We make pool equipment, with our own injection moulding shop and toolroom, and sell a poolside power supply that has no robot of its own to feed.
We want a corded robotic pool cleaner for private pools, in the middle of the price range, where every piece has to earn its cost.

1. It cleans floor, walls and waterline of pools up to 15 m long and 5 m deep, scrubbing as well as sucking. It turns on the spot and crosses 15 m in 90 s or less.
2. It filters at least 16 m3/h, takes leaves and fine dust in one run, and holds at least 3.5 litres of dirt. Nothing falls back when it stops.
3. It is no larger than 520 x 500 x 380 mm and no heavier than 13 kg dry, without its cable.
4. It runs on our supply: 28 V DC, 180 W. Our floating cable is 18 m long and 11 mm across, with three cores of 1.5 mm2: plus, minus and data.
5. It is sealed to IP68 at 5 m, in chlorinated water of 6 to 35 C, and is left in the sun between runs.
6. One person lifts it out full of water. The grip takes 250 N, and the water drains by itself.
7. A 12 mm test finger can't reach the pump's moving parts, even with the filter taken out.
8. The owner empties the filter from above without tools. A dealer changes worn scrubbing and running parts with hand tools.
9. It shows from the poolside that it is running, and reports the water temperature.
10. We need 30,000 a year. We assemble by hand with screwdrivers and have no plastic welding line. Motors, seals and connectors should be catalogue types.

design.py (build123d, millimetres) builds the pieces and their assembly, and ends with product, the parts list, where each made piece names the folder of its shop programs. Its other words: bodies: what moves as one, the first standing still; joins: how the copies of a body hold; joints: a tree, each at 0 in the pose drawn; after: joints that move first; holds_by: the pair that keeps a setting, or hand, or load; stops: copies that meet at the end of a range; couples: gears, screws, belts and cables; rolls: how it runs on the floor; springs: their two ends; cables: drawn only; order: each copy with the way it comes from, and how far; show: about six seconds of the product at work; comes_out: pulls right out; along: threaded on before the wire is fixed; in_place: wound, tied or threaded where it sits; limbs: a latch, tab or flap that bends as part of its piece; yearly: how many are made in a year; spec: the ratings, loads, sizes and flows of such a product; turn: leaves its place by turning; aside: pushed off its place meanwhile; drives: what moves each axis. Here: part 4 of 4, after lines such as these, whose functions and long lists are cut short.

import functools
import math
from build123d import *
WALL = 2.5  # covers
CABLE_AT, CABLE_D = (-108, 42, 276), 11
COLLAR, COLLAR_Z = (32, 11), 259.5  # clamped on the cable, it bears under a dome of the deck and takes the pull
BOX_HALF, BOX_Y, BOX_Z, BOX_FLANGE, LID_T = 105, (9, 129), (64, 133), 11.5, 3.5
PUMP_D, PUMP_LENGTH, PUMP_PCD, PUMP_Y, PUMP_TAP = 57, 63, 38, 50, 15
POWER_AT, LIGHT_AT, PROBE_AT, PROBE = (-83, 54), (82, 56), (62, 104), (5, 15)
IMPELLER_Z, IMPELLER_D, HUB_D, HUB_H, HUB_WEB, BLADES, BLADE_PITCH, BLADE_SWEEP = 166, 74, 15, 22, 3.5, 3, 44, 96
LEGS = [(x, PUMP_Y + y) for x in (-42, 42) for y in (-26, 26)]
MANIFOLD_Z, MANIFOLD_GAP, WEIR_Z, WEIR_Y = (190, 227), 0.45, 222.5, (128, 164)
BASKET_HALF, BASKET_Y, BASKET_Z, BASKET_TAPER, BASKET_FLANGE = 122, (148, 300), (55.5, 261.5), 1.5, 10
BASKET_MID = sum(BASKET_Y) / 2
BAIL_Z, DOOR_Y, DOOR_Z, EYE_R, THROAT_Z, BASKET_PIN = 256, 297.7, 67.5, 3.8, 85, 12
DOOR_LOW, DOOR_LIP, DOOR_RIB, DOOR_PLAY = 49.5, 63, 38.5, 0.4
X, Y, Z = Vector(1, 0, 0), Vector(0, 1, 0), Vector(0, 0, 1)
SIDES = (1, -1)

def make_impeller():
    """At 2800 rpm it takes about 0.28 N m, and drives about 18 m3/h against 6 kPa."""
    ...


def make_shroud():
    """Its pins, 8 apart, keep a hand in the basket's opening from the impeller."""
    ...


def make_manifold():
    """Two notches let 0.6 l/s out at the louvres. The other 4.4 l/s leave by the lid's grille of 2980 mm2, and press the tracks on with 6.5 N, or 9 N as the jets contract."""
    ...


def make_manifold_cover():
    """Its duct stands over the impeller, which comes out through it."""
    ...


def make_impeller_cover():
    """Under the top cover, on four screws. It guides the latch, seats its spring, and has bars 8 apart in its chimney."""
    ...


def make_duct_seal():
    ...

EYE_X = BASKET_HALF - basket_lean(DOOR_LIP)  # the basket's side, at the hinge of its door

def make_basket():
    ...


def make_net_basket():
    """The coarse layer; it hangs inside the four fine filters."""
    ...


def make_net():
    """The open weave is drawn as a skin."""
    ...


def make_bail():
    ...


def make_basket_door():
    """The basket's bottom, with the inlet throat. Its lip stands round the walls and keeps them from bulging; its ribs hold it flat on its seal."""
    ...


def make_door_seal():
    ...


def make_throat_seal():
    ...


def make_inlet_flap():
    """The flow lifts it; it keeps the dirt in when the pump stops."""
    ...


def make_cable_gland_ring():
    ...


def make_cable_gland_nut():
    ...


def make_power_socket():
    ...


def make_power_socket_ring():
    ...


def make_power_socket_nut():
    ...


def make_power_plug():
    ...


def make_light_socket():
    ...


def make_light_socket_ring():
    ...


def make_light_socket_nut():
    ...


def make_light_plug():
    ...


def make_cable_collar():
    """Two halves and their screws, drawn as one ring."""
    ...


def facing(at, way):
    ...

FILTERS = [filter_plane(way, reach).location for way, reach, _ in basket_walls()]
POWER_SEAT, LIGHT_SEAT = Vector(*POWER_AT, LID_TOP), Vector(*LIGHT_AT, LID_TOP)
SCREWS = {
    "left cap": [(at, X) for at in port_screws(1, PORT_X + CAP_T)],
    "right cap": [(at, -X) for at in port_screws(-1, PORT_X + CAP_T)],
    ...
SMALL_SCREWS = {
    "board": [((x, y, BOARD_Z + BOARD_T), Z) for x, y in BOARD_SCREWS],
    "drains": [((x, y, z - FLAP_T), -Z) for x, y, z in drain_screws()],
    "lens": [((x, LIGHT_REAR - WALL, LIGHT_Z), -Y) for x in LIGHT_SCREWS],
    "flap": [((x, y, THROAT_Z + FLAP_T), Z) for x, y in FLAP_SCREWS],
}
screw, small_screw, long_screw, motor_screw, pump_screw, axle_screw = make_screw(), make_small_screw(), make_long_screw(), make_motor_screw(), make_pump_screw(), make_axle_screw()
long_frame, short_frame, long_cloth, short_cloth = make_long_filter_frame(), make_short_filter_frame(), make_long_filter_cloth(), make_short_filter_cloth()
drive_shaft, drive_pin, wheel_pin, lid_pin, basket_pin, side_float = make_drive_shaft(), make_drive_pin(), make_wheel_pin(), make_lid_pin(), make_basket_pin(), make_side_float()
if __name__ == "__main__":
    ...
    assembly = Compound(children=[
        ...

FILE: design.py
        Pos(CABLE_AT) * make_cable_gland_ring(),  # Cable gland ring-1
        Pos(Vector(CABLE_AT) - Z * WALL) * make_cable_gland_nut(),  # Cable gland nut-1
        Pos(*CABLE_AT[:2], COLLAR_Z) * make_cable_collar(),  # Cable collar-1
        Pos(POWER_SEAT) * make_power_socket(),  # Power socket-1
        Pos(POWER_SEAT) * make_power_socket_ring(),  # Power socket ring-1
        Pos(*POWER_AT, BOX_Z[1]) * make_power_socket_nut(),  # Power socket nut-1
        Pos(POWER_SEAT) * make_power_plug(),  # Power plug-1
        Pos(LIGHT_SEAT) * make_light_socket(),  # Light socket-1
        Pos(LIGHT_SEAT) * make_light_socket_ring(),  # Light socket ring-1
        Pos(*LIGHT_AT, BOX_Z[1]) * make_light_socket_nut(),  # Light socket nut-1
        Pos(LIGHT_SEAT) * make_light_plug(),  # Light plug-1
        Pos(0, PUMP_Y, IMPELLER_Z) * make_impeller(),  # Impeller-1
        Pos() * make_shroud(),  # Shroud-1
        Pos() * make_manifold(),  # Manifold-1
        Pos() * make_manifold_cover(),  # Manifold cover-1
        Pos() * make_impeller_cover(),  # Impeller cover-1
        Pos() * make_duct_seal(),  # Duct seal-1
        *[Pos(x, y, MANIFOLD_Z[0] + WALL) * long_screw for x, y in LEGS],  # Long screw
        Pos() * make_basket(),  # Basket-1
        *[place * long_frame for place in FILTERS[:2]],  # Long filter frame
        *[place * short_frame for place in FILTERS[2:]],  # Short filter frame
        *[place * long_cloth for place in FILTERS[:2]],  # Long filter cloth
        *[place * short_cloth for place in FILTERS[2:]],  # Short filter cloth
        Pos() * make_net_basket(),  # Net basket-1
        Pos() * make_net(),  # Net-1
        Pos() * make_bail(),  # Bail-1
        Pos() * make_basket_door(),  # Basket door-1
        Pos() * make_door_seal(),  # Door seal-1
        Pos() * make_throat_seal(),  # Throat seal-1
        Pos(0, 0, THROAT_Z) * make_inlet_flap(),  # Inlet flap-1
        *[facing((s * x, y, z), X * -s) * basket_pin for x, y, z in ((BASKET_HALF + 8.5, BASKET_MID, BAIL_Z), (EYE_X + DOOR_PLAY + WALL, DOOR_Y, DOOR_Z)) for s in SIDES],  # Basket pin
        *[facing(at, way) * screw for job in SCREWS.values() for at, way in job],  # Screw
        *[facing(at, way) * small_screw for job in SMALL_SCREWS.values() for at, way in job],  # Small screw
    ])
